To: design team
Subject: kick-off, motorised walking frame with step sensing

A rehabilitation clinic is starting a supervised gait trial. Its patients can stand but can't lift a walking frame at each step. They need a frame that senses a step and drives itself forward by one. The clinic takes one frame a year and wants the first in a patient's hands this season. Its own technician will repair it with hand tools.

Needs:
- The patient steers left or right and stops it without letting go of the grips.
- The two grips together carry 100 kg standing still. While it drives, the patient leans on it with up to 40 kg, on level hard floor or short carpet.
- It moves at 0.2 m/s or more.
- The drive supply is 12 V, draws 24 W on average while driving and lasts 1.4 h of driving. It recharges in place overnight.
- Stopped, switched off or flat, it must not run away: an 80 N push may move it at 0.15 m/s at most.
- No single broken signal wire may start a motor.
- It counts steps, estimates distance and passes both on. The trial software runs on the clinic's computer board: 85 x 56 mm, four M2.5 holes on 58 x 49 mm, 40-pin header, 5 V, 4 W.
- Two more three-wire sensors can be plugged in later.

Limits:
- At most 680 mm wide and 650 mm long.
- Grip height between 750 and 920 mm, with at least 400 mm clear between the grips.
- At most 7.5 kg, so that one therapist can lift it into a car.
- Dry indoor use with a therapist present.

We are a small workshop with lathes, mills, a welding bay and a sheet-metal shop. Casting, moulding, tube, plating, printing, rubber and circuit-board suppliers are within a day's drive.

# The design

**What the patient's weight does**

The grips carry 100 kg, or 981 N. Where the hands lie decides how that splits. I put the grips 172 to 282 mm behind the front axle, and the rear wheels touch the floor 494 mm behind it when they trail. With the hands right forward, 65% goes to the front: about 320 N a wheel, or 340 N with the frame's own weight. With the hands right back and the castors swung forward, 63% goes to the rear, about 320 N a castor with the frame's share. Driving is lighter. A 40 kg lean and a 6.8 kg frame make 459 N, and if carpet resists with 8% of that, I need 37 N of pull.

**Which end drives**

I can drive the front or the rear wheels. A motor across the foot of a leg reaches 48 mm inward of the leg's line, which at the rear is where the heels pass. So the motors go in front, with 80 mm wheels that meet a carpet's edge first, and the rear stays open. The rear feet get swivel castors. Fixed rear wheels would scrub sideways whenever one motor stops to steer.

For the patient's height I weigh telescoping legs against a fixed frame. Sliding legs add four joints and slack in every cable that runs down a leg. The brief asks for a height within a band, so I fix the grip tops at about 832 mm.

**A frame that bolts together**

Each side is one 25.4 x 1.6 mm tube of 6061-T6, bent to an inverted U. Two straight bars join the front legs, and a low U-shaped brace ties all four. With both hands loaded alike, the top run sees at most 490 N x 272 mm / 4 = 33 N·m, even if I treat its ends as hinges. That is 50 MPa on a section of 670 mm³. Only the brace keeps the rear legs from spreading, so it has a 2 mm wall.

Welding is the obvious alternative. It would soften the T6 tube beside each joint and need a fixture for legs that splay, toe and rake, all for one frame. I bolt instead. Every bend has an 85 mm centre-line radius, so one die makes them all; the tube is bent in the softer T4 temper and then aged to T6. The bars are sawn square, and printed nylon saddles make up the angle to the legs. Knurled steel inserts in the tube ends take M6 bolts. At 2.5 N·m a bolt clamps with about 2 kN (2.5 / (0.2 x 0.006)), and it can be tightened again if the nylon settles.

**A wheel that doesn't hang on its motor**

The wheel's middle stands 46 mm outside the gearbox's face. On the motor's 6 mm shaft, 340 N there would give 15.6 N·m and over 700 MPa. So the wheel gets its own 12 mm axle in 42CrMo4 steel, on two ball bearings 13 mm apart inside a steel collar across the leg's foot. The outer one, a 6001, carries 340 x 37.5 / 13 = 980 N with the hands right forward, against a static rating of 2360 N. The inner one, a 6901, carries 640 N against 1460 N. The axle sees about 49 MPa at the outer bearing (340 x 24.5 / 170).

The collar is turned from mild steel and brazed to a spigot that stands in the leg. A dowel locates the two for brazing. The bearing seats are bored afterwards in one holding, since the heat would spoil finished ones, and are masked when the part is zinc-plated. A circlip keeps the 6001 against its shoulder, and the 6901 is free to slide.

The gearmotor pushes in from the inner end on a steel plate. The gearbox has 0.3 mm of air round it, so it carries torque only. One M5 screw clamps the plate, at no more than 0.6 N·m, because more would pull the bearing seats oval. With that screw and the axle's set screw loose, the motor comes out inward while wheel and bearings stay.

The motors are bought 12 V units with three planetary stages of 4.5:1, together 91:1. Each gives 0.8 N·m at 0.9 A, so the pair pulls 2 x 0.8 / 0.04 = 40 N against the 37 N needed. At the 2 A limit they give 1.7 N·m each, or 85 N. At 66 rpm the frame moves at 0.28 m/s. The wheels are skate wheels with an aluminium core, on turned aluminium hubs.

The castors are bought too, with 50 mm wheels and rated 70 kg each. With the hands right back and all of the 100 kg on one grip, the castor on that side takes 981 x 0.63 + 15 = 633 N, or 65 kg. More than about 60% of it there would overload a 40 kg castor. Each castor screws into a steel socket whose seat is cut 8.6° askew, so that the swivel stands upright in the raked leg.

**Seeing a step and stopping safely**

Force sensors in the grips would confuse leaning with stepping. I use two infrared switches under the brace, aimed 45° inward and 4° down at shin height. With their range trimmed to 350 mm, each beam ends near the centreline and watches its own half.

A turn button sits just ahead of each grip and a stop button outside the right one, all within 15 mm of the rubber. A broken button wire reads as pressed, which halts a motor. A broken sensor wire reads as no leg.

The controller board copies the computer's outline and stands on it on four 20 mm pillars. It has eight three-pin ports, five in use. A relay parts the motors from their bridges and shorts the windings whenever stop is pressed, its wire breaks, the program hangs or power fails. Only a button on the controller board itself sets it again, as that one has no wire to break. The left grip's button couldn't do it: its broken wire reads as pressed, so after a stop the next step could start the right motor. Restarting is left to the therapist.

A 12 V, 4 Ah sealed lead-acid battery sits low on the brace's left front corner, behind a 5 A fuse. The computer has its own power bank on the middle bar, so a starting motor can't pull its supply down. Leads are tied along the tubes, and none crosses a moving joint.

The battery case, board cradle, sensor holders, saddles and seats are all sintered from PA12 powder. One set a year justifies no tool, and the process needs no supports under hollows and angled lugs.

**Order of building**

Grips go onto the side frames first, inserts and saddles onto the bars. Each bar is bolted to the right front leg before the next is fetched, then the left side goes on, and the brace comes in from below. Then follow castors, drive units, boards, sensors and battery case. The harness is tied last, and the battery is connected at the very end.

**Check against the brief**

- Steering and stopping from the grips: to be tested with patients.
- 100 kg standing: shown on paper for the top run, axles, bearings and castors with both hands loaded alike. The most loaded castor then has 320 N of its 687 N. The legs at their bolt holes and the brazed feet must be worked out before release.
- 40 kg lean while driving: 40 N against an estimated 37 N on carpet; to be tested.
- Speed: 0.28 m/s at 12 V, and an estimated 0.24 m/s near the 10.7 V cut-off; to be tested.
- 24 W: 21.6 W for the motors, 1.5 W for the electronics and 0.4 W for the relay make 23.5 W before converter losses; to be measured.
- 1.4 h: 48 Wh / 24 W is 2 h on the label, but lead-acid gives perhaps 70% at this current, just 1.4 h with nothing left for ageing; to be tested, with a larger battery if it falls short.
- Charging: in place, with the motors locked out. 4 Ah at 0.8 A takes five hours, and longer as the current falls toward the end; to be tested with a separate 14.4 V charger.
- Creep: about 760 N for each m/s is my estimate for shorted motors, so 80 N gives 0.11 m/s if the tyres grip; to be tested. The bare frame weighs 67 N, too little for that, so the least lean has to be worked out.
- Broken signal wire: a broken button wire only halts a motor, a broken sensor wire reads as no leg, and no wire leads to the button that sets the relay. To be tested by pulling each wire in turn, the left button's above all.
- Steps and distance: to be tested. There is no encoder, so distance comes from steps and running time.
- Computer board: met. The cradle fits its 85 x 56 mm outline and 58 x 49 mm holes, the controller its 40-pin header, and the power bank gives 10.5 W for its 4 W. Spare ports: met, with three for two sensors.
- Width: met, 620 of 680 mm with both castors swung outward. Length: met, 559 of 650 mm.
- Grip height: met, 832 mm in a band of 750 to 920 mm. Between the grips: met, 449 mm for at least 400 mm.
- Mass: an estimated 6.8 kg, 6.6 kg of pieces and 0.2 kg of leads; to be weighed.
- First frame this season: not shown; I need the suppliers' dates.
- Repair with hand tools: met for the castors, the battery, the board stack and, with a soldering iron, the motors. For tyres and wheel bearings, which need a press, it is met by exchange: with the frame we supply a spare wheel already on its hub and a spare axle already in its bearings, which change with hex keys and circlip pliers. A worn wheel or axle comes back to us for pressing. Not shown for the button and adapter boards, which are epoxied to their seats and these to the tubes: they need a seat that unscrews.

Some weak spots stay open. There is no holding brake, so the frame creeps on a slope. A hard 5% ramp needs about 39 N (23 N to climb and an estimated 16 N to roll), which leaves the rated pull almost no margin. The brief asks for level floors only; regular use on such ramps would call for a brake and stronger motors. The height is fixed and nothing folds. The battery takes the front left corner of the standing space, and must move if a foot can strike it. The boards are open, and the bearings' shields are their only seals, so the frame must stay dry.

design.py (build123d, millimetres) builds the pieces and their assembly, and ends with product, the parts list, where each made piece names the folder of its shop programs. Part 1 of 3:

FILE: design.py
"""Motorised walking frame with step sensing. The user faces -y, so left is +x."""
import math

from build123d import *


LEFT, RIGHT = 1, -1
SIDES = (LEFT, RIGHT)

# Frame
TUBE_D, TUBE_WALL, BRACE_WALL = 25.4, 1.6, 2  # 1 inch tube; the brace alone keeps the rear legs from spreading
TUBE_R, TUBE_BORE, BRACE_BORE = TUBE_D / 2, TUBE_D - 2 * TUBE_WALL, TUBE_D - 2 * BRACE_WALL
BEND_R = 85  # one die makes all bends
WHEEL_D = 80
LEG_X = 247  # where the front leg's line meets the drive axis
TOE, LEAN = 2, 1  # the side frames open to the rear and lean together at the top
FRONT_RAKE, REAR_RAKE = 6.5, 8.5
FRAME_H, TOP_RUN = 776, 272  # drive axis to top run; top run between the legs' lines
TOP_BAR_Z, MIDDLE_BAR_Z, BRACE_Z = 731, 458, 189
BRACE_SLOPE = 1.7  # the brace rises to the rear
CORNER_TURN = 41  # the corner bolts point this far from straight across
CORNER_SADDLE_D, CORNER_WEB = 18, 1  # between front leg and brace
CORNER_PILOT_D, CORNER_PILOT_L, CORNER_PILOT_HOLE = 8.3, 2, 8.5  # locates that saddle on the brace
BOLT_D, BOLT_HOLE, BAR_BOLT_L, CORNER_BOLT_L = 6, 6.5, 50, 65  # 2.5 N m, with thread locker; its 2 kN clamp washer, leg and saddle, and can be taken up again
WASHER_D, WASHER_T, WASHER_EDGE = 16, 1, 1  # curved washers, at their thinnest
WASHER_RISE = 0.08  # a bar's bolt stands in line with the bar, not square to the leg
FLAT_WASHER_D, FLAT_WASHER_T, WEDGE_T = 18, 1.6, 3  # ISO 7093 M6 on a nylon wedge behind each rear leg
SADDLE_GAP, SADDLE_TIP = 16.5, 4.5  # from the leg's axis to the saddle's back, and to its tips
SADDLE_PILOT_D, SADDLE_PILOT_L, SADDLE_PLAY = 12, 5, 0.2  # in the insert's recess
INSERT_GRIP, INSERT_L, INSERT_RECESS = 0.08, 19, 5.5  # oversize, to which the knurl adds 0.3
INSERT_FLANGE = 1  # stops on the tube's end, and beds the saddle's whole back
TUBE_GAP = SADDLE_GAP + INSERT_FLANGE
GRIP_AT, GRIP_L, GRIP_D, GRIP_END_D, GRIP_BORE = 83, 110, 31.5, 30, TUBE_D - 1.2  # stretched over the tube
GRIP_TAPER, GRIP_BLEND, GRIP_EDGE = 35, 400, 1.2
FINGER_PITCH, FINGER_R, FINGER_DEPTH, FINGERS = 20, 34, 1.2, 4  # hollows along the grip's underside
HORN_H = 12
HORN_SECTIONS = [(-3, 12, 17, 8), (HORN_H / 2, 7, 11, 6), (HORN_H, 3, 4, 5)]  # above the grip, long, wide, behind its front end
LEAD_IN, EDGE = 0.5, 0.3  # chamfers

# Shank that stands in the foot of each leg
SHANK_D, SHANK_L, SHANK_BORE, SHANK_BORE_L, SHANK_LEAD_IN = TUBE_BORE - 0.2, 45, 12, 38, 1
FOOT_D = 25
FOOT_SCREW_D, FOOT_SCREW_L, FOOT_SCREW_HOLE, FOOT_SCREW_UP = 4, 8, 4.1, 13
FOOT_SCREW_TURN = 45  # at the front feet: from outward toward the front
FOOT_PIN_D, FOOT_PIN_L, FOOT_PIN_WALL = 5, 8, 1  # ISO 8752, opposite that screw: it fixes the wheel's toe, and is driven on into the bore to free the foot

# Drive unit; all its screws, and those of the feet, go in with thread locker
COLLAR_D, COLLAR_IN, COLLAR_OUT = 33, 14.5, 17  # from the leg's line
NOSE_D, NOSE_L = 32, 8
BOSS_D, BOSS_H, BOSS_SEAT, BOSS_SCREW_D, BOSS_SCREW_L = 11, 5, 15.5, 5, 8  # seat: from the collar's axis; the screw takes 0.6 N m and no more, so that the bearing seats stay round
BOSS_PILOT_D, BOSS_PILOT_L, BOSS_SPOT_D, BOSS_HOLE_L = 8, 1.1, 12, 2.4
BRAZE_GAP = 0.05
DOWEL_D, DOWEL_L, DOWEL_HOLE, DOWEL_AT, DOWEL_HOLE_L = 4, 8, 4.1, 14.4, 6  # ISO 2338; locates the spigot on the collar for brazing; from the collar's axis
SPIGOT_SHOULDER = 23  # from the drive axis to the leg's end
FACE_X = 244  # the gearbox's face
GEARBOX_D, GEARBOX_L, GEARBOX_PILOT, GEARBOX_PILOT_H = 27.9, 12, 9, 2
MOTOR_D, MOTOR_FLANGE_L, MOTOR_CAN_L = 32, 7, 22
MOTOR_TAG_R, MOTOR_TAG_L, MOTOR_TAG_W, MOTOR_TAG_T = 11, 4, 2.8, 0.5
MOTOR_PCD, MOTOR_SCREW_D, MOTOR_SCREW_L, MOTOR_THREAD_L = 17, 3, 6, 4.5  # gearbox face
SHAFT_D, SHAFT_FLAT, SHAFT_L, SHAFT_FLAT_L = 6, 5.5, 18, 14
MOTOR_RPM, MOTOR_TORQUE, MOTOR_PEAK = 66, 0.8, 1.7  # 6000 rpm through 91:1; N m at 0.9 A and at the 2 A limit
PLATE_BORE, PLATE_PLAY, PLATE_T, PLATE_FLAT = 28.5, 0.06, 5, 13.6  # the gearbox hangs on this plate, clear of the collar, and bears only torque
MOTOR_SCREW_HOLE, MOTOR_SCREW_SINK, MOTOR_SCREW_SEAT = 3.4, 6, 2.5
BEARING_BORE = 12
INNER_D, INNER_W, INNER_RING_D, INNER_FLOAT = 24, 6, 15.8, 0.5
OUTER_D, OUTER_W, OUTER_RING_D = 28, 8, 17.1
CIRCLIP_T, CIRCLIP_GROOVE_D, CIRCLIP_GROOVE_W = 1.2, 29.4, 1.3  # DIN 472 28 x 1.2
KEY_HOLE = 4.5  # behind the collar: the way in for the axle's set screw
AXLE_L, AXLE_COLLAR_D, AXLE_COLLAR_L = 46.5, 15, 6
AXLE_SEAT_D, AXLE_END_D = BEARING_BORE + 0.01, BEARING_BORE - 0.03  # m5 in the bearings, sliding in the hub
AXLE_SOCKET_L, AXLE_THREAD_L, AXLE_HOLE_L, AXLE_FLAT, AXLE_FLAT_L = 15, 14, 16, 5.5, 8
AXLE_SCREW_D, AXLE_SCREW_L = 4, 5
BEARING_STACK = INNER_W + AXLE_COLLAR_L + OUTER_W
AXLE_SCREW_AT = INNER_W + AXLE_COLLAR_L / 2
WHEEL_W, CORE_D, CORE_SEAT_D, CORE_SEAT_L, CORE_WEB = 22, 44, 22, 7, 8  # the core has two 608 seats
HUB_D, HUB_L, HUB_NOSE_L = CORE_SEAT_D + 0.04, 16.5, 2  # knurled where it enters the core
HUB_SCREW_D, HUB_SCREW_L, HUB_SCREW_AT, HUB_SCREW_TURNS = 4, 5, 6.5, (-45, 45)
CAP_D, CAP_RECESS, CAP_SCREW_D, CAP_SCREW_L, CAP_HOLE, CAP_SINK_D = CORE_SEAT_D - 0.08, 2.5, 5, 16, 5.5, 11.2
AXLE_X = FACE_X + PLATE_T + INNER_FLOAT
HUB_X = AXLE_X + BEARING_STACK
WHEEL_X = HUB_X + HUB_L + CORE_WEB / 2
COLLAR_END, PLATE_STOP, GROOVE_AT = COLLAR_OUT + NOSE_L, FACE_X + PLATE_T - LEG_X, HUB_X - LEG_X  # along the collar, from the leg's line
OUTER_STOP = GROOVE_AT - OUTER_W

# Inside the gear motor: three planetary stages in one ring; z = 0 is the gearbox's face
GEAR_MODULE, SUN_TEETH, PLANET_TEETH, PLANETS, RING_ADDENDUM = 0.4, 16, 20, 3, 0.8  # 4.5:1 a stage; at 1.7 N m the last one has 39 N a mesh, 830 MPa on its flanks
STAGES = [(2, 1.2), (2, 1.2), (3.6, 1.8)]  # width of the planets and thickness of their carrier, from the motor to the output
PRESSURE_ANGLE, BACKLASH, GEAR_GAP, GEAR_PIN_D, GEAR_PLAY, CARRIER_D = 20, 0.03, 0.2, 3, 0.04, 19.5
GEARBOX_BACK, BUSH_THRUST = 1.1, 0.3
CAN_WALL, CAN_RIM, MAGNET_T, MAGNET_L, MAGNET_ARC, AIR_GAP = 1, 0.3, 3.4, 13, 130, 0.4
ROTOR_SHAFT_D, ROTOR_Z, ROTOR_L, ROTOR_POLES, ROTOR_TOOTH, ROTOR_SHOE, ROTOR_SLOT = 2, -28, 9, 3, 3.5, 1.6, 2.5
COIL_R, COIL_BUILD, COMMUTATOR_D, COMMUTATOR_L, BRUSH_W, BUSH_D, BUSH_L = (4, 8.4), 2.5, 5, 3.5, 2, 5, 2

# Castors
CASTOR_D, CASTOR_W, CASTOR_H, CASTOR_TRAIL = 50, 18, 70, 22
CASTOR_HEAD_D, CASTOR_CUP, CASTOR_SHEET, CASTOR_HUB, CASTOR_AXLE, CASTOR_KING = 36, 7.5, 2, 20, 5, 12
CASTOR_HEX, CASTOR_HEX_H = 14, 3.5  # for the spanner
STEM_D, STEM_L, STEM_THREAD_L, STEM_HOLE_L = 8, 15, 18, 20  # M8 x 15
SOCKET_SHOULDER = 24
CASTOR_TURN = {LEFT: 0, RIGHT: 65}  # from trailing straight behind

# Board stack; x along the bar, y to the rear, z up from the boards
STACK_X, STACK_Y, STACK_TILT = 6, 4, 28
BOARD_L, BOARD_W, BOARD_CORNER, BOARD_T, BOARD_HOLE = 85, 56, 3, 1.6, 2.7
BOARD_HOLES = [(x, y) for x in (-39, 19) for y in (-24.5, 24.5)]  # Raspberry Pi pattern, 58 x 49
COMPUTER_T, COMPUTER_USB_X = 1.4, -32
CRADLE_LOW, CRADLE_TOP, COMPUTER_Z = 12, 14.2, 16.5  # above the bar's axis
CRADLE_KEEL, CRADLE_KEEL_L, CRADLE_KEEL_W, CRADLE_POST_D, CRADLE_HOLE = 8, 73, 23, 6.5, 2.9
CRADLE_TIES_X = (-21, 18)
PILLAR_L, PILLAR_AF, PILLAR_SCREW_D = 20, 5, 2.5
HEADER_AT, HEADER_PITCH, HEADER_PINS, HEADER_BASE = (-10, 24.5), 2.54, 20, 2.5
CONTROLLER_Z = COMPUTER_Z + COMPUTER_T + PILLAR_L
CONTROLLER_USB_X = -29
TERMINAL_PITCH, TERMINAL_FRONT, TERMINAL_BACK, TERMINAL_H, TERMINAL_WIRE_Z = 3.5, 3.1, 4.5, 9, 3
TERMINALS = {"battery": (-17, -24), "right motor": (-7, -24), "left motor": (3, -24)}  # each is a plug, in a socket behind it
POWER_SOCKET_W, POWER_SOCKET_L, POWER_SOCKET_H, POWER_SOCKET_WALL, POWER_NOSE_L, POWER_PIN_Y = 8.4, 9.2, 7.25, 0.8, 6.6, 8  # MC 1,5 at 3.5; pins from the mouth
KEY_W, KEY_PITCH = 1, 2  # a rib that stands elsewhere in each socket, so that no plug fits another's or upside down
RELAY_AT, RELAY_SIZE = (-6.5, 6.5), (12.7, 29, 15.7)  # G2RL-2, under the controller
SET_AT = (20, 6)  # the switch on top of the controller that alone sets the relay again
CHARGE_AT, CHARGE_SIZE = (-43, 11), (14.4, 9, 11)  # mouth of the 5.5 x 2.1 socket, under the controller's right end
CHARGE_PINS, CHARGE_PIN_HOLE = [(13.7, 0), (7.7, 0), (10.7, 4.7)], 1.6  # from its mouth
PORT_PITCH, PORT_L, PORT_W, PORT_H, PLUG_TOP, PORT_PIN_Y = 2, 7.9, 4.5, 6, 8, 0.55  # JST PH, three pins
PORTS = {"right sensor": (-39, -13, -90), "spare 1": (-39, -3, -90), "right button": (11.3, -24.5, 0), "left button": (27.5, -24.5, 0),
         "left sensor": (37, -24.5, 0), "stop button": (18, -16, 0), "spare 2": (27.5, -16, 0), "spare 3": (37, -16, 0)}  # x, y, turn

# Button boards and sensor adapters; x along the tube, z away from it
BUTTON_RISE, ADAPTER_RISE = 16, 17  # from the tube's axis to the board, which lies on a rigid seat
SEAT_LOW, SEAT_FLOOR, SEAT_GLUE, SEAT_CHANNEL_X, SEAT_CHANNEL_W = 9.5, 13.7, 0.1, 8, 8.4  # the pins end in two channels, 0.4 over a floor that insulates them
MODULE_L, MODULE_W, MODULE_CORNER, MODULE_PORT_X = 30, 16, 1, 7.5  # the port's closed end
PORT_PIN, PORT_PIN_L, PORT_PIN_HOLE, TERMINAL_PIN_D, TERMINAL_PIN_L, TERMINAL_PIN_HOLE = 0.5, 3.4, 0.75, 1, 4.5, 1.2
SWITCH_X, SWITCH_TRAVEL, SWITCH_PIN_HOLE = -8, 0.3, 1.3
BUTTON_BEND = 8  # degrees into the front bend
BUTTON_ROLL, STOP_ROLL = 25, -70  # inward from the top
BUTTONS = {"left button": (LEFT, BUTTON_ROLL), "right button": (RIGHT, BUTTON_ROLL), "stop button": (RIGHT, STOP_ROLL)}
ADAPTER_Z, ADAPTER_TURN, ADAPTER_TERMINAL_X = 672, 45, -10

# Tactile switch
TACT_SWITCH_W = 12  # body, both ways
TACT_SWITCH_H = 8.5  # height of the button's top over the board
TACT_SWITCH_HB = 3.5  # height of the body over the board
TACT_SWITCH_BUTTON = 6.8  # button diameter
TACT_SWITCH_RIM = 8.5  # height of the button's round part; below H if a square head for a cap stands on it
TACT_SWITCH_SQ = 0.0  # side of the square head, 0 if none
TACT_SWITCH_PX = 12.5  # terminals apart along x, middle of hole or pad
TACT_SWITCH_PY = 5  # terminals apart along y
TACT_SWITCH_LEG = 1  # terminal width
TACT_SWITCH_PIN = 3.5  # terminal length below the board's top, 0 for surface mount
TACT_SWITCH_SPAN = 13  # width over the terminals

# Step sensors
SENSOR_BACK, SENSOR_DROP, SENSOR_TURN = 85, 30, 45  # ahead of the rear leg, under the brace, inward from straight ahead
SENSOR_DIP = 4  # the beam passes 50 under the brace's front run, and its range is trimmed to 350
SENSOR_D, SENSOR_THREAD_L, SENSOR_TAIL_D, SENSOR_TAIL_L = 18, 28, 17, 19  # M18 x 1 barrel
SENSOR_NUT_AF, SENSOR_NUT_T = 24, 4
HOLDER_L, HOLDER_W, HOLDER_TOP, HOLDER_LOW, HOLDER_TIE_AT = 38, 19, 9.5, 14.5, 16
HOLDER_LUG_D, HOLDER_LUG_T, HOLDER_HOLE, HOLDER_NECK_L, HOLDER_NECK_W = 25, 3, 18.5, 18.5, 22
PEG_D, PEG_L, PEG_HOLE = 4.8, 4, 5  # stands in the brace's underside, and keeps the sensor's aim

# Battery; x along it, y away from the leg
BATTERY_L, BATTERY_W, BATTERY_H, BATTERY_POST, BATTERY_POST_AT = 113, 70, 85, 10, (48, 27)
CASE_WALL, CASE_FLOOR, CASE_PLAY = 2, 3, 0.5
CASE_LIP = 18  # the leg leans over the case, so the battery is lifted over this low wall and drawn out inward
CASE_L, CASE_W, CASE_H = BATTERY_L + 2 * (CASE_WALL + CASE_PLAY), BATTERY_W + 2 * (CASE_WALL + CASE_PLAY), BATTERY_H + CASE_FLOOR + 2 * CASE_PLAY
CASE_ALONG, CASE_IN = 11, 35  # its middle from the brace's corner
CASE_TIE_TURNS, CASE_TIE_SPAN, CASE_LUG_Z = (-27, 35), 12, 245  # floor ties, round the bend from its middle
CASE_LUG_T, CASE_LUG_W = 6, 12  # leans on the leg through a foam pad, so that the frame flexes freely
PAD_L, PAD_W, PAD_T, PAD_CORNER, PAD_SQUEEZE = 24, 10, 3, 1.5, 0.9  # foam tape
PAD_RISE = TUBE_R + PAD_T - PAD_SQUEEZE
NOTCH_W, NOTCH_H, NOTCH_R = 26, 26, 6  # for finger and thumb, in both end walls under the lid's flaps
LID_W, LID_T, LID_EDGE, LID_FLAP_L, LID_PLAY = 51, 2.6, 1, 29, 0.2
BARB, BARB_W, BARB_H, BARB_LAND, BARB_Y, BARB_DOWN = 1.5, 16, 4.5, 0.8, -25, 16
TAB_L, TAB_FLARE = 5, 3.5  # for a fingertip, under each barb
FUSE_D, FUSE_L, FUSE_X, FUSE_Y, FUSE_UP = 10, 32, -2, 9.5, 8
CLIP_BORE, CLIP_D, CLIP_W, CLIP_MOUTH = FUSE_D - 0.08, FUSE_D + 2.6, 10, FUSE_D - 1.4
STOP_T, STOP_W, STOP_H, STOP_SLOT, STOP_PLAY = 2, 8, 10, 2, 0.3  # a fork at each end of the fuse holder
BOOT_D, BOOT_W, BOOT_H, BOOT_WALL = 12, 7.4, 6, 1.2  # over the plus post

# Power bank
BANK_L, BANK_H, BANK_T, BANK_EDGE, BANK_X, BANK_TILT, BANK_TIE_AT = 155, 75, 13, 4, -150, 10, 36
BANK_PORT_PITCH = 20

# Harness
LIGHT_TIE, HEAVY_TIE = (2.5, 1, (3.6, 5, 4.7)), (3.6, 1.2, (4.6, 6.4, 6.2))  # width, thickness, head; the heavy ones carry battery and bank
TIE_SLOT_W, TIE_SLOT_T, TIE_WAY_W, TIE_WAY_T = 3.7, 2.4, 4.8, 1.8  # in the cradle; in the case
WIRE_D, CORE_WIRE_D, LEAD_D, USB_D, BATTERY_LEAD_D, SLEEVING_D = 1.2, 1.6, 4, 3.4, 5, 6
PLUG_GRIP = 0.03  # a plug's oversize in its socket
CORE_GAP, BUNDLE_R, BUNDLE_TURN = 0.15, 3.6, 35  # the wires lie behind the top of the top bar
WIRE_PITCH = WIRE_D + CORE_GAP
LANE = TUBE_R + LEAD_D / 2 + 0.3  # from a tube's axis to a lead that is tied to it
LANE_TURN = 18  # between leads that lie side by side
UPPER_TURN, KNEE_TURN = 27, -45  # where the leads lie at the leg's ties, inward from straight behind
TOP_TIE_X, LEG_TIE_Z, KNEE_TIE_Z = 130, 640, 213
MIDDLE_TIES_X = (-3, 98, 212)
BRACE_TIE_TURN = {LEFT: -46, RIGHT: -20}  # round the bend from its middle
SIDE_TIE_BACK = 200

# The skeleton, for the left side
X, Y, Z = Vector(1, 0, 0), Vector(0, 1, 0), Vector(0, 0, 1)
BASE = (Align.CENTER, Align.CENTER, Align.MIN)
HANG = (Align.CENTER, Align.CENTER, Align.MAX)


def sin(angle):
    return math.sin(math.radians(angle))


def cos(angle):
    return math.cos(math.radians(angle))


def tan(angle):
    return math.tan(math.radians(angle))


def swing(start, toward, angle):
    """The direction start, turned by angle toward a direction square to it."""
    return start * cos(angle) + toward * sin(angle)


def square_to(axis, way):
    return (way - axis * way.dot(axis)).normalized()


def sided(side, v):
    v = Vector(v)
    return Vector(side * v.X, v.Y, v.Z)


def seat(side, origin, z_dir, x_dir=None):
    """A piece's place, given for the left side."""
    x_dir = x_dir or (Y if abs(z_dir.Y) < 0.9 else X)
    return Plane(sided(side, origin), sided(side, square_to(z_dir, x_dir)), sided(side, z_dir)).location


def point(place, x, y, z):
    return (place * Pos(x, y, z)).position


def heading(place, x, y, z):
    return (point(place, x, y, z) - place.position).normalized()


FOOT = Vector(LEG_X, 0, WHEEL_D / 2)
REARWARD = swing(Y, X, TOE)
UPWARD = swing(Z, Z.cross(REARWARD), LEAN)
INWARD = UPWARD.cross(REARWARD)
FRONT_UP, REAR_UP = swing(UPWARD, REARWARD, FRONT_RAKE), swing(UPWARD, REARWARD, -REAR_RAKE)
FRONT_TOP = FOOT + FRONT_UP * (FRAME_H / cos(FRONT_RAKE))
REAR_TOP = FRONT_TOP + REARWARD * TOP_RUN
LEG_OUT = square_to(FRONT_UP, X)
LEG_BACK = FRONT_UP.cross(LEG_OUT)


def front_leg(z):
    return FOOT + FRONT_UP * ((z - FOOT.Z) / FRONT_UP.Z)


CASTOR = REAR_TOP + REAR_UP * ((CASTOR_H - REAR_TOP.Z) / REAR_UP.Z)
CASTOR_FRONT = square_to(REAR_UP, -Z)
FRONT_END, REAR_END = FOOT + FRONT_UP * SPIGOT_SHOULDER, CASTOR + REAR_UP * SOCKET_SHOULDER
FOOT_SCREW_WAY = swing(LEG_OUT, -LEG_BACK, FOOT_SCREW_TURN)
LEG_SPLAY, SOCKET_TILT = FRONT_UP.get_angle(X) - 90, REAR_UP.get_angle(Z)

CORNER_IN = swing(-LEG_OUT, LEG_BACK, CORNER_TURN)
CORNER = front_leg(BRACE_Z) + CORNER_IN * (TUBE_D + CORNER_WEB)
BRACE_BACK, BRACE_UP = swing(Y, Z, BRACE_SLOPE), swing(Z, -Y, BRACE_SLOPE)
BEND_IN = square_to(BRACE_UP, CORNER_IN)
BEND_ALONG = BEND_IN.cross(BRACE_UP)
BEND_CENTRE = CORNER + BEND_IN * BEND_R
BRACE_FRONT = sided(0, BEND_CENTRE - BRACE_BACK * BEND_R)
BRACE_REAR = CASTOR + REAR_UP * ((CORNER - CASTOR).dot(BRACE_UP) / REAR_UP.dot(BRACE_UP))
BRACE_REACH = BRACE_REAR - BEND_CENTRE
BRACE_FLARE = math.degrees(math.acos(BEND_R / BRACE_REACH.length)) - BRACE_REACH.get_angle(X)
BRACE_SIDE = swing(BRACE_BACK, X, BRACE_FLARE)
BRACE_OUT = BRACE_SIDE.cross(BRACE_UP)
BRACE_END = BRACE_REAR - BRACE_SIDE * TUBE_GAP
BRACE_SKEW = 90 - BRACE_SIDE.get_angle(-REAR_UP)
SENSOR_POST = BRACE_REAR - BRACE_SIDE * SENSOR_BACK
DOWEL_TURN = FRONT_UP.get_angle(-Y)  # round the collar, from the front

SIDE_FRAME_CORNERS = [p - FOOT for p in (FRONT_END, FRONT_TOP, REAR_TOP, REAR_END)]
SIDE_FRAME_HOLES = [(at - FOOT, way, d) for at, way, d in [  # on the tube's axis, the way out, diameter
    *[(front_leg(z), way, BOLT_HOLE) for z in (TOP_BAR_Z, MIDDLE_BAR_Z) for way in (X, -X)],
    *[(front_leg(BRACE_Z), way, BOLT_HOLE) for way in (CORNER_IN, -CORNER_IN)],
    *[(BRACE_REAR, way, BOLT_HOLE) for way in (BRACE_SIDE, -BRACE_SIDE)],
    (FRONT_END + FRONT_UP * FOOT_SCREW_UP, FOOT_SCREW_WAY, FOOT_SCREW_HOLE),
    (FRONT_END + FRONT_UP * FOOT_SCREW_UP, -FOOT_SCREW_WAY, FOOT_PIN_D),
    (REAR_END + REAR_UP * FOOT_SCREW_UP, CASTOR_FRONT, FOOT_SCREW_HOLE)]]
BRACE_VERTEX = BRACE_FRONT + X * (BEND_CENTRE.X + BEND_R * tan(45 - BRACE_FLARE / 2))
BRACE_CORNERS = [p - BRACE_FRONT for p in (BRACE_END, BRACE_VERTEX, sided(RIGHT, BRACE_VERTEX), sided(RIGHT, BRACE_END))]
BRACE_HOLES = [(sided(s, at) - BRACE_FRONT, sided(s, way), d) for s in SIDES
               for at, way, d in ((CORNER, CORNER_IN, BOLT_HOLE), (CORNER, -CORNER_IN, CORNER_PILOT_HOLE), (SENSOR_POST, -BRACE_UP, PEG_HOLE))]

CORNER_SEAT = seat(LEFT, front_leg(BRACE_Z), CORNER_IN, FRONT_UP)
STACK = Plane(Vector(STACK_X, 0, 0) + sided(0, front_leg(TOP_BAR_Z)), X, swing(Z, Y, STACK_TILT)).location
COMPUTER = STACK * Pos(0, STACK_Y, COMPUTER_Z)
CONTROLLER = STACK * Pos(0, STACK_Y, CONTROLLER_Z)
CASE = Plane(CORNER + BEND_ALONG * CASE_ALONG + BEND_IN * CASE_IN + BRACE_UP * TUBE_R, BEND_ALONG, BRACE_UP).location
BATTERY = CASE * Pos(0, 0, CASE_FLOOR)
BANK_MIDDLE = Vector(BANK_X, front_leg(MIDDLE_BAR_Z).Y - TUBE_R - BANK_T / 2, MIDDLE_BAR_Z)
BANK = Plane(BANK_MIDDLE, swing(X, Z, BANK_TILT), swing(Z, -X, BANK_TILT)).location
SENSOR_AIM = swing(swing(-BRACE_SIDE, -BRACE_OUT, SENSOR_TURN), -BRACE_UP, SENSOR_DIP)
BUTTON_UP, BUTTON_AHEAD = swing(UPWARD, -REARWARD, BUTTON_BEND), swing(-REARWARD, -UPWARD, BUTTON_BEND)
BUTTON_POST = FRONT_TOP + REARWARD * (BEND_R * tan(45 - FRONT_RAKE / 2)) + (BUTTON_UP - UPWARD) * BEND_R


def brace_bend(turn):
    """A point on the brace's bend, so far round from its middle toward the rear; the way along it; the way to its centre."""
    out = swing(-BEND_IN, BEND_ALONG, turn)
    return BEND_CENTRE + out * BEND_R, BRACE_UP.cross(out), -out


def behind_leg(turn):
    """The way from the front leg's axis, turned inward from straight back."""
    return swing(LEG_BACK, -LEG_OUT, turn)


def button_place(side, roll):
    up = swing(BUTTON_UP, INWARD, roll)
    return seat(side, BUTTON_POST + up * BUTTON_RISE, up, BUTTON_AHEAD)


def adapter_place(side):
    return seat(side, front_leg(ADAPTER_Z) + behind_leg(ADAPTER_TURN) * ADAPTER_RISE, behind_leg(ADAPTER_TURN), FRONT_UP)


# Outlines of the cable ties: the rounds (x, y, r) that each is drawn tight about, anticlockwise, the tube first
def round_at(reach, turn, r):
    return reach * cos(turn), reach * sin(turn), r


TUBE_ROUND = (0, 0, TUBE_R)
SHARP = 0.05
LEAD_LOOP = [TUBE_ROUND, (TUBE_R + BATTERY_LEAD_D / 2 + 0.3, 0, BATTERY_LEAD_D / 2 + 0.4)]
LEG_LOOP = [TUBE_ROUND, *[round_at(LANE, k * LANE_TURN, LEAD_D / 2 + 0.4) for k in (-1, 0, 1)]]
TOP_LOOP = [TUBE_ROUND, round_at(LANE, BUNDLE_TURN - 90, USB_D / 2 + 0.5), (TUBE_R + BUNDLE_R, 0, BUNDLE_R)]
CRADLE_LOOP = [TUBE_ROUND, *[(CRADLE_TOP, s * CRADLE_KEEL_W / 2, SHARP) for s in (-1, 1)]]
HOLDER_LOOP = [TUBE_ROUND, *[(HOLDER_LOW, s * HOLDER_W / 2, SHARP) for s in (-1, 1)]]
CASE_LOOP = [TUBE_ROUND, *[(TUBE_R + CASE_FLOOR - HEAVY_TIE[1] - 0.4, s * CASE_TIE_SPAN / 2, SHARP) for s in (-1, 1)]]
CASE_LUG_LOOP = [TUBE_ROUND, *[(PAD_RISE + 1.2, s * PAD_W / 2, 0.5) for s in (-1, 1)], round_at(LANE, 180 + KNEE_TURN - CORNER_TURN, LEAD_D / 2 + 0.6)]
BANK_LOOP = [TUBE_ROUND, *[(TUBE_R + x, BANK_TIE_AT * tan(BANK_TILT) + s * (BANK_H / 2 / cos(BANK_TILT) + 0.2 - BANK_EDGE), BANK_EDGE)
                           for x, s in ((BANK_EDGE, -1), (BANK_T - BANK_EDGE, -1), (BANK_T - BANK_EDGE, 1), (BANK_EDGE, 1))]]
CASE_TIES = [seat(LEFT, at, along, BRACE_UP) for at, along, _ in map(brace_bend, CASE_TIE_TURNS)]
CASE_LUG_TIE = seat(LEFT, front_leg(CASE_LUG_Z), -FRONT_UP, BEND_IN)


def button_loop(*turns):
    high = BUTTON_RISE + BOARD_T
    return [TUBE_ROUND, *[(high * cos(t) - s * MODULE_W / 2 * sin(t), high * sin(t) + s * MODULE_W / 2 * cos(t), SHARP) for t in turns for s in (-1, 1)]]


def band(rounds, grow):
    """The face inside a band that is drawn tight about the rounds, grown all round."""
    outs = [math.degrees(math.atan2(b[1] - a[1], b[0] - a[0]) - math.acos((a[2] - b[2]) / math.dist(a[:2], b[:2]))) for a, b in zip(rounds, rounds[1:] + rounds[:1])]
    with BuildSketch() as face:
        with BuildLine():
            for k, (x, y, r) in enumerate(rounds):
                arc = CenterArc((x, y), r + grow, outs[k - 1], (outs[k] - outs[k - 1]) % 360)
                nx, ny, nr = rounds[(k + 1) % len(rounds)]
                Line(arc @ 1, (nx + (nr + grow) * cos(outs[k]), ny + (nr + grow) * sin(outs[k])))
        make_face()
    return face.sketch


def tie_way(rounds):
    """The passage that a tie needs through a piece."""
    with BuildPart() as way:
        with BuildSketch():
            add(band(rounds, TIE_WAY_T))
            add(band(rounds, 0), mode=Mode.SUBTRACT)
        extrude(amount=TIE_WAY_W / 2, both=True)
    return way.part


def bore(d, depth, z=0, way=-1):
    """A drilled hole along the axis, with the drill's point."""
    with BuildPart() as hole:
        with BuildSketch(Plane.XZ):
            Polygon((0, z), (d / 2, z), (d / 2, z + way * depth), (0, z + way * (depth + d / 2 / tan(70))), align=None)
        revolve(axis=Axis.Z)
    return hole.part


# Frame pieces
def bent_tube(corners, holes, bore_d):
    with BuildPart() as tube:
        with BuildLine():
            FilletPolyline(*corners, radius=BEND_R)
        with BuildSketch(Plane(corners[0], z_dir=corners[1] - corners[0])):
            Circle(TUBE_R)
            Circle(bore_d / 2, mode=Mode.SUBTRACT)
        sweep()
        for at, way, d in holes:
            with Locations(Plane(at, z_dir=way)):
                Cylinder(d / 2, TUBE_D, align=BASE, mode=Mode.SUBTRACT)
    return tube.part


def make_left_side_frame():
    return bent_tube(SIDE_FRAME_CORNERS, SIDE_FRAME_HOLES, TUBE_BORE)


def make_right_side_frame():
    with BuildPart() as frame:
        add(make_left_side_frame())
        mirror(about=Plane.YZ, mode=Mode.REPLACE)
    return frame.part


def make_brace():
    return bent_tube(BRACE_CORNERS, BRACE_HOLES, BRACE_BORE)


def bar_length(z):
    return 2 * (front_leg(z).X - TUBE_GAP)


def crossbar(z):
    with BuildPart() as bar:
        with BuildSketch(Plane.YZ):
            Circle(TUBE_R)
            Circle(TUBE_BORE / 2, mode=Mode.SUBTRACT)
        extrude(amount=bar_length(z) / 2, both=True)
    return bar.part


def make_top_bar():
    return crossbar(TOP_BAR_Z)


def make_middle_bar():
    return crossbar(MIDDLE_BAR_Z)


def threaded_plug(bore_d):
    """The origin lies on the face of its flange."""
    with BuildPart() as plug:
        Cylinder((bore_d + INSERT_GRIP) / 2, INSERT_L, align=HANG)
        chamfer(plug.edges().sort_by(Axis.Z)[0], SHANK_LEAD_IN)
        Cylinder(TUBE_R, INSERT_FLANGE, align=HANG)
        CounterBoreHole(BOLT_D / 2, SADDLE_PILOT_D / 2, INSERT_RECESS)
        chamfer(plug.edges().group_by(Axis.Z)[-1].sort_by(SortBy.RADIUS)[0], LEAD_IN)
    return plug.part


def make_tube_insert():
    return threaded_plug(TUBE_BORE)


def make_brace_insert():
    return threaded_plug(BRACE_BORE)


def saddle(skew):
    """Fills the gap between an insert's flange and the leg."""
    with BuildPart() as part:
        Cylinder((SADDLE_PILOT_D - SADDLE_PLAY) / 2, SADDLE_PILOT_L, align=HANG)
        chamfer(part.edges().sort_by(Axis.Z)[0], LEAD_IN)
        Cylinder(TUBE_R, SADDLE_GAP - SADDLE_TIP, align=BASE)
        with Locations(Plane((0, 0, SADDLE_GAP), z_dir=swing(X, -Z, skew))):
            Cylinder(TUBE_R, 2 * TUBE_D, mode=Mode.SUBTRACT)
        Hole(BOLT_HOLE / 2)
    return part.part


def make_bar_saddle():
    return saddle(LEG_SPLAY)


def make_brace_saddle():
    return saddle(BRACE_SKEW)


def make_left_corner_saddle():
    """Beds the brace's bend on the leg that it crosses; the origin lies on the leg's axis, x points up the leg."""
    with BuildPart() as part:
        Cylinder(CORNER_SADDLE_D / 2, TUBE_D, align=BASE)
        with Locations(CORNER_SEAT.inverse() * Plane(BEND_CENTRE, BEND_IN, BRACE_UP).location):
            Torus(BEND_R, TUBE_R, mode=Mode.SUBTRACT)
        Cylinder(CORNER_PILOT_D / 2, TUBE_R + CORNER_WEB + CORNER_PILOT_L, align=BASE)
        chamfer(part.edges().filter_by(GeomType.CIRCLE).filter_by(lambda e: abs(e.radius - CORNER_PILOT_D / 2) < 0.01).sort_by(Axis.Z)[-1], EDGE)
        Hole(BOLT_HOLE / 2)
        with Locations(Plane.YZ):
            Cylinder(TUBE_R, TUBE_D, mode=Mode.SUBTRACT)
    return part.part


def make_right_corner_saddle():
    with BuildPart() as part:
        add(make_left_corner_saddle())
        mirror(about=Plane.XZ, mode=Mode.REPLACE)
    return part.part


def curved_washer(d, skew, thick):
    """Gives a head or nut its flat seat on the leg; the origin lies on the leg's axis."""
    with BuildPart() as washer:
        with BuildSketch(Plane.XY.offset(TUBE_R + thick)):
            Circle(d / 2)
            Circle(BOLT_HOLE / 2, mode=Mode.SUBTRACT)
        extrude(amount=-TUBE_R)
        chamfer(washer.edges().group_by(Axis.Z)[-1].sort_by(SortBy.RADIUS)[-1], WASHER_EDGE)
        with Locations(Plane((0, 0, 0), z_dir=swing(X, -Z, skew))):
            Cylinder(TUBE_R, 2 * TUBE_D, mode=Mode.SUBTRACT)
    return washer.part


def make_wedge_washer():  # behind the rear legs
    return curved_washer(FLAT_WASHER_D + WASHER_EDGE, BRACE_SKEW, WEDGE_T)


def make_grip():
    """Along x from its front end; the thumb horn points up."""
    with BuildPart() as grip:
        with BuildSketch(Plane.XZ) as section:
            with BuildLine():
                Polyline((GRIP_L, GRIP_END_D / 2), (GRIP_L, 0), (0, 0), (0, GRIP_END_D / 2))
                FilletPolyline((0, GRIP_END_D / 2), (GRIP_TAPER, GRIP_D / 2), (GRIP_L - GRIP_TAPER, GRIP_D / 2), (GRIP_L, GRIP_END_D / 2), radius=GRIP_BLEND)
            make_face()
            fillet(section.vertices().filter_by(lambda v: abs(v.Y - GRIP_END_D / 2) < 0.01), GRIP_EDGE)
        revolve(axis=Axis.X)
        with Locations(Plane.XZ * Pos(GRIP_L / 2, FINGER_DEPTH - GRIP_D / 2 - FINGER_R)), GridLocations(FINGER_PITCH, 0, FINGERS, 1):
            Cylinder(FINGER_R, GRIP_D, mode=Mode.SUBTRACT)
        for high, long, wide, at in HORN_SECTIONS:
            with BuildSketch(Plane.XY.offset(GRIP_END_D / 2 + high)):
                with Locations((at, 0)):
                    Ellipse(long / 2, wide / 2)
        loft()
        with Locations(Plane.YZ):
            Cylinder(GRIP_BORE / 2, GRIP_L, align=BASE, mode=Mode.SUBTRACT)
    return grip.part


# Feet
def shank(shoulder):
    """Stands in a leg's foot, which bears on its shoulder."""
    with BuildPart() as part:
        with Locations((0, 0, shoulder)):
            Cylinder(SHANK_D / 2, SHANK_L, align=BASE)
        chamfer(part.edges().sort_by(Axis.Z)[-1], SHANK_LEAD_IN)
        add(bore(SHANK_BORE, SHANK_BORE_L, shoulder + SHANK_L), mode=Mode.SUBTRACT)
    return part.part


def make_spigot():
    """The origin lies on the drive axis, x points outward; one tapped hole and the pin hole opposite serve each side."""
    with BuildPart() as spigot:
        Cylinder(FOOT_D / 2, SPIGOT_SHOULDER, align=BASE)
        with Locations(Plane((0, 0, 0), z_dir=swing(X, -Z, LEG_SPLAY))):
            Cylinder(COLLAR_D / 2 + BRAZE_GAP, 2 * FOOT_D, mode=Mode.SUBTRACT)
        add(shank(SPIGOT_SHOULDER))
        with Locations(Plane((0, 0, 0), z_dir=swing(Z, X, LEG_SPLAY))):
            add(bore(DOWEL_HOLE, COLLAR_D / 2 + DOWEL_HOLE_L, way=1), mode=Mode.SUBTRACT)
        with Locations(*[Plane((0, 0, SPIGOT_SHOULDER + FOOT_SCREW_UP), z_dir=swing(X, Y, s * FOOT_SCREW_TURN)) for s in SIDES]):
            Cylinder(FOOT_SCREW_D / 2, SHANK_D, align=BASE, mode=Mode.SUBTRACT)
            Cylinder(FOOT_PIN_D / 2, SHANK_D, align=HANG, mode=Mode.SUBTRACT)
    return spigot.part


def make_castor_socket():
    """The origin is the castor's seat, which lies level in the raked leg; x points to the front."""
    level = Plane((0, 0, 0), z_dir=swing(Z, -X, SOCKET_TILT))
    with BuildPart() as socket:
        Cylinder(FOOT_D / 2, 2 * SOCKET_SHOULDER)
        split(bisect_by=level)
        add(shank(SOCKET_SHOULDER))
        with Locations(level):
            add(bore(STEM_D, STEM_HOLE_L, way=1), mode=Mode.SUBTRACT)
        with Locations(Plane((0, 0, SOCKET_SHOULDER + FOOT_SCREW_UP), z_dir=X)):
            Cylinder(FOOT_SCREW_D / 2, SHANK_D, align=BASE, mode=Mode.SUBTRACT)
    return socket.part


# Drive unit: z points outward along the drive axis, x to the front
COLLAR_HOLES = [  # on the axis, the way out, diameter; of the two dowel holes, the lower is a drain
    *[(Vector(), swing(X, Y, s * DOWEL_TURN), DOWEL_HOLE) for s in SIDES], (Z * (AXLE_X + AXLE_SCREW_AT - LEG_X), -X, KEY_HOLE)]


def make_collar():
    """Holds both wheel bearings itself, and takes the gear motor from its inner end; the origin lies on the leg's line."""
    with BuildPart() as collar:
        with Locations((0, 0, -COLLAR_IN)):
            Cylinder(COLLAR_D / 2, COLLAR_IN + COLLAR_OUT, align=BASE)
        Cylinder(NOSE_D / 2, COLLAR_END, align=BASE)
        with Locations((0, 0, COLLAR_END)):
            CounterBoreHole(INNER_D / 2, OUTER_D / 2, COLLAR_END - OUTER_STOP)
        with Locations((0, 0, PLATE_STOP)):
            Cylinder(PLATE_BORE / 2, COLLAR_IN + PLATE_STOP, align=HANG, mode=Mode.SUBTRACT)
        rims = collar.edges().filter_by(GeomType.CIRCLE)
        chamfer(rims.group_by(Axis.Z)[0] + rims.group_by(Axis.Z)[-1] + rims.group_by(SortBy.RADIUS)[0].sort_by(Axis.Z)[-1:], LEAD_IN)
        with BuildSketch(Plane.XY.offset(GROOVE_AT)):
            Circle(CIRCLIP_GROOVE_D / 2)
        extrude(amount=CIRCLIP_GROOVE_W, mode=Mode.SUBTRACT)
        with Locations(Plane.YZ.offset(BOSS_SEAT)):
            Cylinder(BOSS_SPOT_D / 2, BOSS_H, align=BASE, mode=Mode.SUBTRACT)
            Cylinder(BOSS_PILOT_D / 2, BOSS_HOLE_L, align=HANG, mode=Mode.SUBTRACT)
        for at, way, d in COLLAR_HOLES:
            with Locations(Plane(at, z_dir=way)):
                Cylinder(d / 2, COLLAR_D, align=BASE, mode=Mode.SUBTRACT)
    return collar.part


def make_collar_boss():
    with BuildPart() as boss:
        Cylinder(BOSS_D / 2, BOSS_H, align=BASE)
        chamfer(boss.edges().sort_by(Axis.Z)[-1], 2 * LEAD_IN)
        Cylinder(BOSS_PILOT_D / 2 - BRAZE_GAP, BOSS_PILOT_L, align=HANG)
        Hole(BOSS_SCREW_D / 2)
    return boss.part


def make_motor_plate():  # inside the collar
    """Is screwed to the gearbox's face; the collar screw bears on its flat."""
    with BuildPart() as plate:
        Cylinder((PLATE_BORE - PLATE_PLAY) / 2, PLATE_T, align=BASE)
        Hole(GEARBOX_PILOT / 2)
        chamfer(plate.edges().filter_by(GeomType.CIRCLE), EDGE)
        with Locations((0, 0, PLATE_T)), PolarLocations(MOTOR_PCD / 2, 2, 90):
            CounterBoreHole(MOTOR_SCREW_HOLE / 2, MOTOR_SCREW_SINK / 2, PLATE_T - MOTOR_SCREW_SEAT)
        with Locations((PLATE_FLAT, 0, 0)):
            Box(PLATE_BORE, PLATE_BORE, PLATE_T, align=(Align.MIN, Align.CENTER, Align.MIN), mode=Mode.SUBTRACT)
    return plate.part


def make_axle():
    with BuildPart() as axle:
        Cylinder(AXLE_END_D / 2, AXLE_L, align=BASE)
        Cylinder(AXLE_SEAT_D / 2, BEARING_STACK, align=BASE)
        chamfer([axle.edges().sort_by(Axis.Z)[k] for k in (0, -1)], LEAD_IN)
        with Locations((0, 0, AXLE_SCREW_AT)):
            Cylinder(AXLE_COLLAR_D / 2, AXLE_COLLAR_L)
        add(bore(SHAFT_D, AXLE_SOCKET_L, way=1), mode=Mode.SUBTRACT)
        add(bore(CAP_SCREW_D, AXLE_HOLE_L, AXLE_L), mode=Mode.SUBTRACT)
        with Locations(Plane((0, 0, AXLE_SCREW_AT), z_dir=X)):
            Cylinder(AXLE_SCREW_D / 2, AXLE_COLLAR_D, align=BASE, mode=Mode.SUBTRACT)
        with Locations(*[Plane(swing(-X, -Y, t) * AXLE_FLAT + Z * (BEARING_STACK + HUB_SCREW_AT), Z, swing(-X, -Y, t)) for t in HUB_SCREW_TURNS]):
            Box(AXLE_FLAT_L, BEARING_BORE, BEARING_BORE, align=BASE, mode=Mode.SUBTRACT)
    return axle.part


def make_hub():
    with BuildPart() as hub:
        with Locations((0, 0, HUB_NOSE_L)):
            Cylinder(HUB_D / 2, HUB_L - HUB_NOSE_L, align=BASE)
        chamfer(hub.edges().filter_by(GeomType.CIRCLE), LEAD_IN)
        Cylinder(AXLE_COLLAR_D / 2, HUB_NOSE_L, align=BASE)  # bears on the inner ring alone
        Hole(BEARING_BORE / 2)
        chamfer(hub.edges().group_by(Axis.Z)[0].sort_by(SortBy.RADIUS)[0], EDGE)
        with Locations(*[Plane((0, 0, HUB_SCREW_AT), z_dir=swing(X, Y, t)) for t in HUB_SCREW_TURNS]):
            Cylinder(HUB_SCREW_D / 2, HUB_D, align=BASE, mode=Mode.SUBTRACT)
    return hub.part


def make_wheel_cap():
    with BuildPart() as cap:
        Cylinder(CAP_D / 2, CORE_SEAT_L, align=BASE)
        chamfer(cap.edges().filter_by(GeomType.CIRCLE), LEAD_IN)
        Cylinder(BEARING_BORE / 2, CAP_RECESS, align=BASE, mode=Mode.SUBTRACT)  # centres it on the axle's end
        with Locations((0, 0, CORE_SEAT_L)):
            CounterSinkHole(CAP_HOLE / 2, CAP_SINK_D / 2, counter_sink_angle=90)
    return cap.part


# Carriers of the electrics
def make_board_cradle():
    """The origin lies on the top bar's axis."""
    with BuildPart() as cradle:
        with BuildSketch(Plane.XY.offset(CRADLE_LOW)):
            with Locations((0, STACK_Y)):
                RectangleRounded(BOARD_L, BOARD_W, BOARD_CORNER)
        extrude(amount=CRADLE_TOP - CRADLE_LOW)
        with Locations((0, 0, CRADLE_KEEL)):
            Box(CRADLE_KEEL_L, CRADLE_KEEL_W, CRADLE_TOP - CRADLE_KEEL, align=BASE)
        with Locations(Plane.YZ):
            Cylinder(TUBE_R, 2 * BOARD_L, mode=Mode.SUBTRACT)
        with Locations(*[(x, y + STACK_Y, CRADLE_TOP) for x, y in BOARD_HOLES]):
            Cylinder(CRADLE_POST_D / 2, COMPUTER_Z - CRADLE_TOP, align=BASE)
            Cylinder(CRADLE_HOLE / 2, COMPUTER_Z, mode=Mode.SUBTRACT)
        with Locations(*[(x, s * (CRADLE_KEEL_W + TIE_SLOT_T) / 2, CRADLE_TOP) for x in CRADLE_TIES_X for s in (-1, 1)]):
            Box(TIE_SLOT_W, TIE_SLOT_T, 2 * CRADLE_TOP, mode=Mode.SUBTRACT)  # slots for the ties
    return cradle.part


def board_seat(rise, tube):
    """Holds a small board off the tube; the origin lies on the board's underside, and both ends are alike."""
    with BuildPart() as part:
        with BuildSketch():
            RectangleRounded(MODULE_L, MODULE_W, MODULE_CORNER)
        extrude(amount=SEAT_LOW - rise)
        with GridLocations(2 * SEAT_CHANNEL_X, 0, 2, 1):
            Box(SEAT_CHANNEL_W, MODULE_W, rise - SEAT_FLOOR, align=HANG, mode=Mode.SUBTRACT)
        add(tube, mode=Mode.SUBTRACT)
    return part.part


def front_bend(roll):
    """The left side frame's bend with a glue line round it, as it lies under a button."""
    with BuildPart() as bend:
        with Locations(button_place(LEFT, roll).inverse() * Plane(BUTTON_POST - BUTTON_UP * BEND_R, -BUTTON_UP, INWARD).location):
            Torus(BEND_R, TUBE_R + SEAT_GLUE)
    return bend.part


def make_button_seat():
    return board_seat(BUTTON_RISE, front_bend(BUTTON_ROLL))


def make_stop_seat():
    return board_seat(BUTTON_RISE, front_bend(STOP_ROLL))


def make_adapter_seat():
    with BuildPart() as leg:
        with Locations(Plane((0, 0, -ADAPTER_RISE), -Z, X)):
            Cylinder(TUBE_R + SEAT_GLUE, 2 * MODULE_L)
    return board_seat(ADAPTER_RISE, leg.part)


def make_left_sensor_holder():
    """The origin lies on the brace's axis, x points to the rear."""
    aim = swing(swing(-X, Y, SENSOR_TURN), -Z, SENSOR_DIP)
    with BuildPart() as holder:
        with Locations((0, 0, -HOLDER_LOW)):
            Box(HOLDER_L, HOLDER_W, HOLDER_LOW - HOLDER_TOP, align=BASE)
        with BuildSketch(Plane((0, 0, -SENSOR_DROP), square_to(aim, Z), aim)):
            Circle(HOLDER_LUG_D / 2)
            Rectangle(HOLDER_NECK_L, HOLDER_NECK_W, align=(Align.MIN, Align.CENTER))
            Circle(HOLDER_HOLE / 2, mode=Mode.SUBTRACT)
        extrude(amount=HOLDER_LUG_T / 2, both=True)
        with Locations(Plane.YZ):
            Cylinder(TUBE_R, 2 * HOLDER_L, mode=Mode.SUBTRACT)
        with Locations((0, 0, -HOLDER_LOW)):
            Cylinder(PEG_D / 2, HOLDER_LOW - TUBE_R + PEG_L, align=BASE)
        chamfer(holder.edges().sort_by(Axis.Z)[-1], LEAD_IN)
    return holder.part


def make_right_sensor_holder():
    with BuildPart() as holder:
        add(make_left_sensor_holder())
        mirror(about=Plane.XZ, mode=Mode.REPLACE)
    return holder.part


LID_Y = (LID_W - BATTERY_W) / 2
CATCH_Z = CASE_H - BARB_DOWN  # upper edge of the windows that the lid's barbs enter

def make_battery_case():
    lug = CASE.inverse() * CASE_LUG_TIE
    with BuildPart() as case:
        with BuildSketch():
            RectangleRounded(CASE_L, CASE_W, CASE_WALL)
        extrude(amount=CASE_H)
        with Locations(lug * Pos(PAD_RISE, 0, 0)):
            Box(CASE_LUG_T, CASE_LUG_W, PAD_L, align=(Align.MIN, Align.CENTER, Align.CENTER))
        with Locations(lug):
            add(tie_way(CASE_LUG_LOOP), mode=Mode.SUBTRACT)
        with Locations((0, 0, CASE_FLOOR)):
            Box(CASE_L - 2 * CASE_WALL, CASE_W - 2 * CASE_WALL, CASE_H, align=BASE, mode=Mode.SUBTRACT)
        with Locations((0, CASE_W / 2, CASE_FLOOR + CASE_LIP)):
            Box(CASE_L - 2 * CASE_WALL, 2 * CASE_WALL, CASE_H, align=BASE, mode=Mode.SUBTRACT)
        with Locations(*[CASE.inverse() * tie for tie in CASE_TIES]):
            add(tie_way(CASE_LOOP), mode=Mode.SUBTRACT)
        with Locations((0, BARB_Y, CATCH_Z)):
            Box(2 * CASE_L, BARB_W + 2 * CASE_PLAY, BARB_H + CASE_PLAY, align=HANG, mode=Mode.SUBTRACT)
        with BuildSketch(Plane.YZ):
            with Locations((0, CASE_H)):
                RectangleRounded(NOTCH_W, 2 * NOTCH_H, NOTCH_R)
        extrude(amount=CASE_L, both=True, mode=Mode.SUBTRACT)
    return case.part


def make_battery_lid():
    """Covers all but the strip with the posts; a flap at each end hides the finger notch and snaps into the case."""
    inner, catch = CASE_L / 2 + LID_PLAY, -BARB_DOWN - LID_PLAY
    outer = inner + LID_T
    with BuildPart() as lid:
        with BuildSketch(Plane.XZ):
            Polygon((0, 0), (inner, 0), (inner, -LID_FLAP_L), (outer, -LID_FLAP_L), (outer, LID_T - LID_EDGE), (outer - LID_EDGE, LID_T), (0, LID_T), align=None)
        extrude(amount=LID_W / 2, both=True)
        with BuildSketch(Plane.XZ.offset(LID_Y - BARB_Y)):  # barb and finger tab
            Polygon((inner, catch), (inner - BARB, catch), (inner - BARB, catch - BARB_LAND), (inner, catch - BARB_H), align=None)
            Polygon((inner, -LID_FLAP_L), (inner + TAB_FLARE, -LID_FLAP_L - TAB_L), (outer + TAB_FLARE, -LID_FLAP_L - TAB_L), (outer, -LID_FLAP_L), align=None)
        extrude(amount=BARB_W / 2, both=True)
        mirror(about=Plane.YZ)
        with BuildSketch(Plane.YZ.offset(FUSE_X)):  # clip for the fuse holder
            with Locations((FUSE_Y - LID_Y, FUSE_UP)):
                Circle(CLIP_D / 2)
                Circle(CLIP_BORE / 2, mode=Mode.SUBTRACT)
                Rectangle(CLIP_MOUTH, CLIP_D, align=(Align.CENTER, Align.MIN), mode=Mode.SUBTRACT)
        extrude(amount=CLIP_W / 2, both=True)
        with Locations((FUSE_X, FUSE_Y - LID_Y, 0)), GridLocations(FUSE_L + 2 * STOP_PLAY + STOP_T, 0, 2, 1):
            Box(STOP_T, STOP_W, STOP_H, align=BASE)
            with Locations((0, 0, FUSE_UP - STOP_SLOT / 2)):
                Box(STOP_T, STOP_SLOT, STOP_H, align=BASE, mode=Mode.SUBTRACT)
    return lid.part


def make_foam_pad():
    with BuildPart() as pad:
        with BuildSketch():
            RectangleRounded(PAD_L, PAD_W, PAD_CORNER)
        extrude(amount=-PAD_T)
    return pad.part


def circuit_board(long, wide, corner, holes, thick=BOARD_T):
    with BuildPart() as board:
        with BuildSketch():
            RectangleRounded(long, wide, corner)
            for d, places in holes.items():
                with Locations(*places):
                    Circle(d / 2, mode=Mode.SUBTRACT)
        extrude(amount=thick)
    return board.part


def make_controller_board():
    return circuit_board(BOARD_L, BOARD_W, BOARD_CORNER, {BOARD_HOLE: BOARD_HOLES, CHARGE_PIN_HOLE: [(CHARGE_AT[0] + x, CHARGE_AT[1] + y) for x, y in CHARGE_PINS],
                                                               SWITCH_PIN_HOLE: [(SET_AT[0] + a * TACT_SWITCH_PX / 2, SET_AT[1] + b * TACT_SWITCH_PY / 2) for a in (-1, 1) for b in (-1, 1)]})


SWITCH_HOLES = [(SWITCH_X + a * TACT_SWITCH_PY / 2, b * TACT_SWITCH_PX / 2) for a in (-1, 1) for b in (-1, 1)]
PORT_HOLES = [(MODULE_PORT_X - PORT_PIN / 2, k * PORT_PITCH) for k in (-1, 0, 1)]
TERMINAL_HOLES = [(ADAPTER_TERMINAL_X, k * TERMINAL_PITCH) for k in (-1, 0, 1)]


def make_button_board():
    return circuit_board(MODULE_L, MODULE_W, MODULE_CORNER, {SWITCH_PIN_HOLE: SWITCH_HOLES, PORT_PIN_HOLE: PORT_HOLES})


def make_adapter_board():
    return circuit_board(MODULE_L, MODULE_W, MODULE_CORNER, {TERMINAL_PIN_HOLE: TERMINAL_HOLES, PORT_PIN_HOLE: PORT_HOLES})


# Bought fasteners
def key_socket(d, top):
    with BuildPart() as socket:
        with BuildSketch(Plane.XY.offset(top)):
            RegularPolygon(0.27 * d, 6, major_radius=False)
        extrude(amount=-0.4 * d)
    return socket.part


def screw_shank(d, length):
    with BuildPart() as part:
        Cylinder(d / 2, length, align=HANG)
        chamfer(part.edges().sort_by(Axis.Z)[0], 0.12 * d)
    return part.part


def hexagon(flats, high):
    with BuildPart() as part:
        with BuildSketch():
            RegularPolygon(flats / 2, 6, major_radius=False)
        extrude(amount=high)
        with BuildSketch(Plane.XZ):
            Polygon((0, 0), (flats / 2, 0), (0.6 * flats, 0.06 * flats), (0.6 * flats, high - 0.06 * flats), (flats / 2, high), (0, high), align=None)
        revolve(axis=Axis.Z, mode=Mode.INTERSECT)
    return part.part


def make_hexagon_bolt(length):  # ISO 4017 M6
    with BuildPart() as bolt:
        add(hexagon(10, 4))
        add(screw_shank(BOLT_D, length))
    return bolt.part


def make_lock_nut():  # ISO 7040 M6
    with BuildPart() as nut:
        add(hexagon(10, 5.2))
        with Locations((0, 0, 5.2)):
            Cone(4.7, 4, 1.8, align=BASE)
        Hole(BOLT_D / 2)
    return nut.part


def make_flat_washer():
    with BuildPart() as washer:
        Cylinder(FLAT_WASHER_D / 2, FLAT_WASHER_T, align=BASE)
        Hole(3.2)
    return washer.part


def make_curved_washer():
    return curved_washer(WASHER_D, 0, WASHER_T)


def make_head_screw(d, length, head, high, edge, cross=False):
    """Cap, button and pan head screws."""
    with BuildPart() as screw:
        Cylinder(head / 2, high, align=BASE)
        fillet(screw.edges().sort_by(Axis.Z)[-1], edge)
        add(screw_shank(d, length))
        if cross:
            with Locations((0, 0, high)), PolarLocations(0, 2, angular_range=180):
                Box(d, d / 5, high, mode=Mode.SUBTRACT)
        else:
            add(key_socket(1.2 * d, high), mode=Mode.SUBTRACT)
    return screw.part


def make_countersunk_screw():  # ISO 10642 M5
    with BuildPart() as screw:
        add(screw_shank(CAP_SCREW_D, CAP_SCREW_L))
        Cone(CAP_SCREW_D / 2, CAP_SINK_D / 2, (CAP_SINK_D - CAP_SCREW_D) / 2, align=HANG)
        add(key_socket(1.1 * CAP_SCREW_D, 0), mode=Mode.SUBTRACT)
    return screw.part


def make_set_screw(d, length):  # ISO 4026
    with BuildPart() as screw:
        add(screw_shank(d, length))
        add(key_socket(0.93 * d, 0), mode=Mode.SUBTRACT)
    return screw.part


def make_spring_pin():
    with BuildPart() as pin:
        Cylinder(FOOT_PIN_D / 2, FOOT_PIN_L, align=HANG)
        chamfer(pin.edges().filter_by(GeomType.CIRCLE), EDGE)
        Hole(FOOT_PIN_D / 2 - FOOT_PIN_WALL)
        Box(FOOT_PIN_D, LEAD_IN, FOOT_PIN_L, align=(Align.MIN, Align.CENTER, Align.MAX), mode=Mode.SUBTRACT)
    return pin.part


def make_dowel():
    with BuildPart() as dowel:
        Cylinder(DOWEL_D / 2, DOWEL_L, align=BASE)
        chamfer(dowel.edges().filter_by(GeomType.CIRCLE), 0.4)
    return dowel.part


def make_pillar():
    with BuildPart() as pillar:
        add(hexagon(PILLAR_AF, PILLAR_L))
        Hole(PILLAR_SCREW_D / 2)
    return pillar.part


def make_circlip():
    outer = CIRCLIP_GROOVE_D / 2
    with BuildPart() as ring:
        with BuildSketch():
            Circle(outer)
            with Locations((0, -0.5)):
                Circle(outer - 2.4, mode=Mode.SUBTRACT)
            with Locations((-5.2, -11), (5.2, -11)):
                Circle(2.3)  # lugs
                Circle(1, mode=Mode.SUBTRACT)
            Rectangle(5.6, 2 * outer, align=(Align.CENTER, Align.MAX), mode=Mode.SUBTRACT)
        extrude(amount=CIRCLIP_T)
    return ring.part


def make_tie(rounds, head_turn=180, size=LIGHT_TIE):
    wide, thick, head = size
    with BuildPart() as tie:
        with BuildSketch():
            add(band(rounds, thick))
            add(band(rounds, 0), mode=Mode.SUBTRACT)
        extrude(amount=wide / 2, both=True)
        with PolarLocations(TUBE_R + thick / 2 + head[0] / 2, 1, head_turn):
            Box(*head)
    return tie.part


# Bought parts of the running gear
def make_inner_ring(d, wide):
    with BuildPart() as ring:
        Cylinder(d / 2, wide, align=BASE)
        Hole(BEARING_BORE / 2)
        chamfer(ring.edges().filter_by(GeomType.CIRCLE).group_by(SortBy.RADIUS)[0], EDGE)
    return ring.part
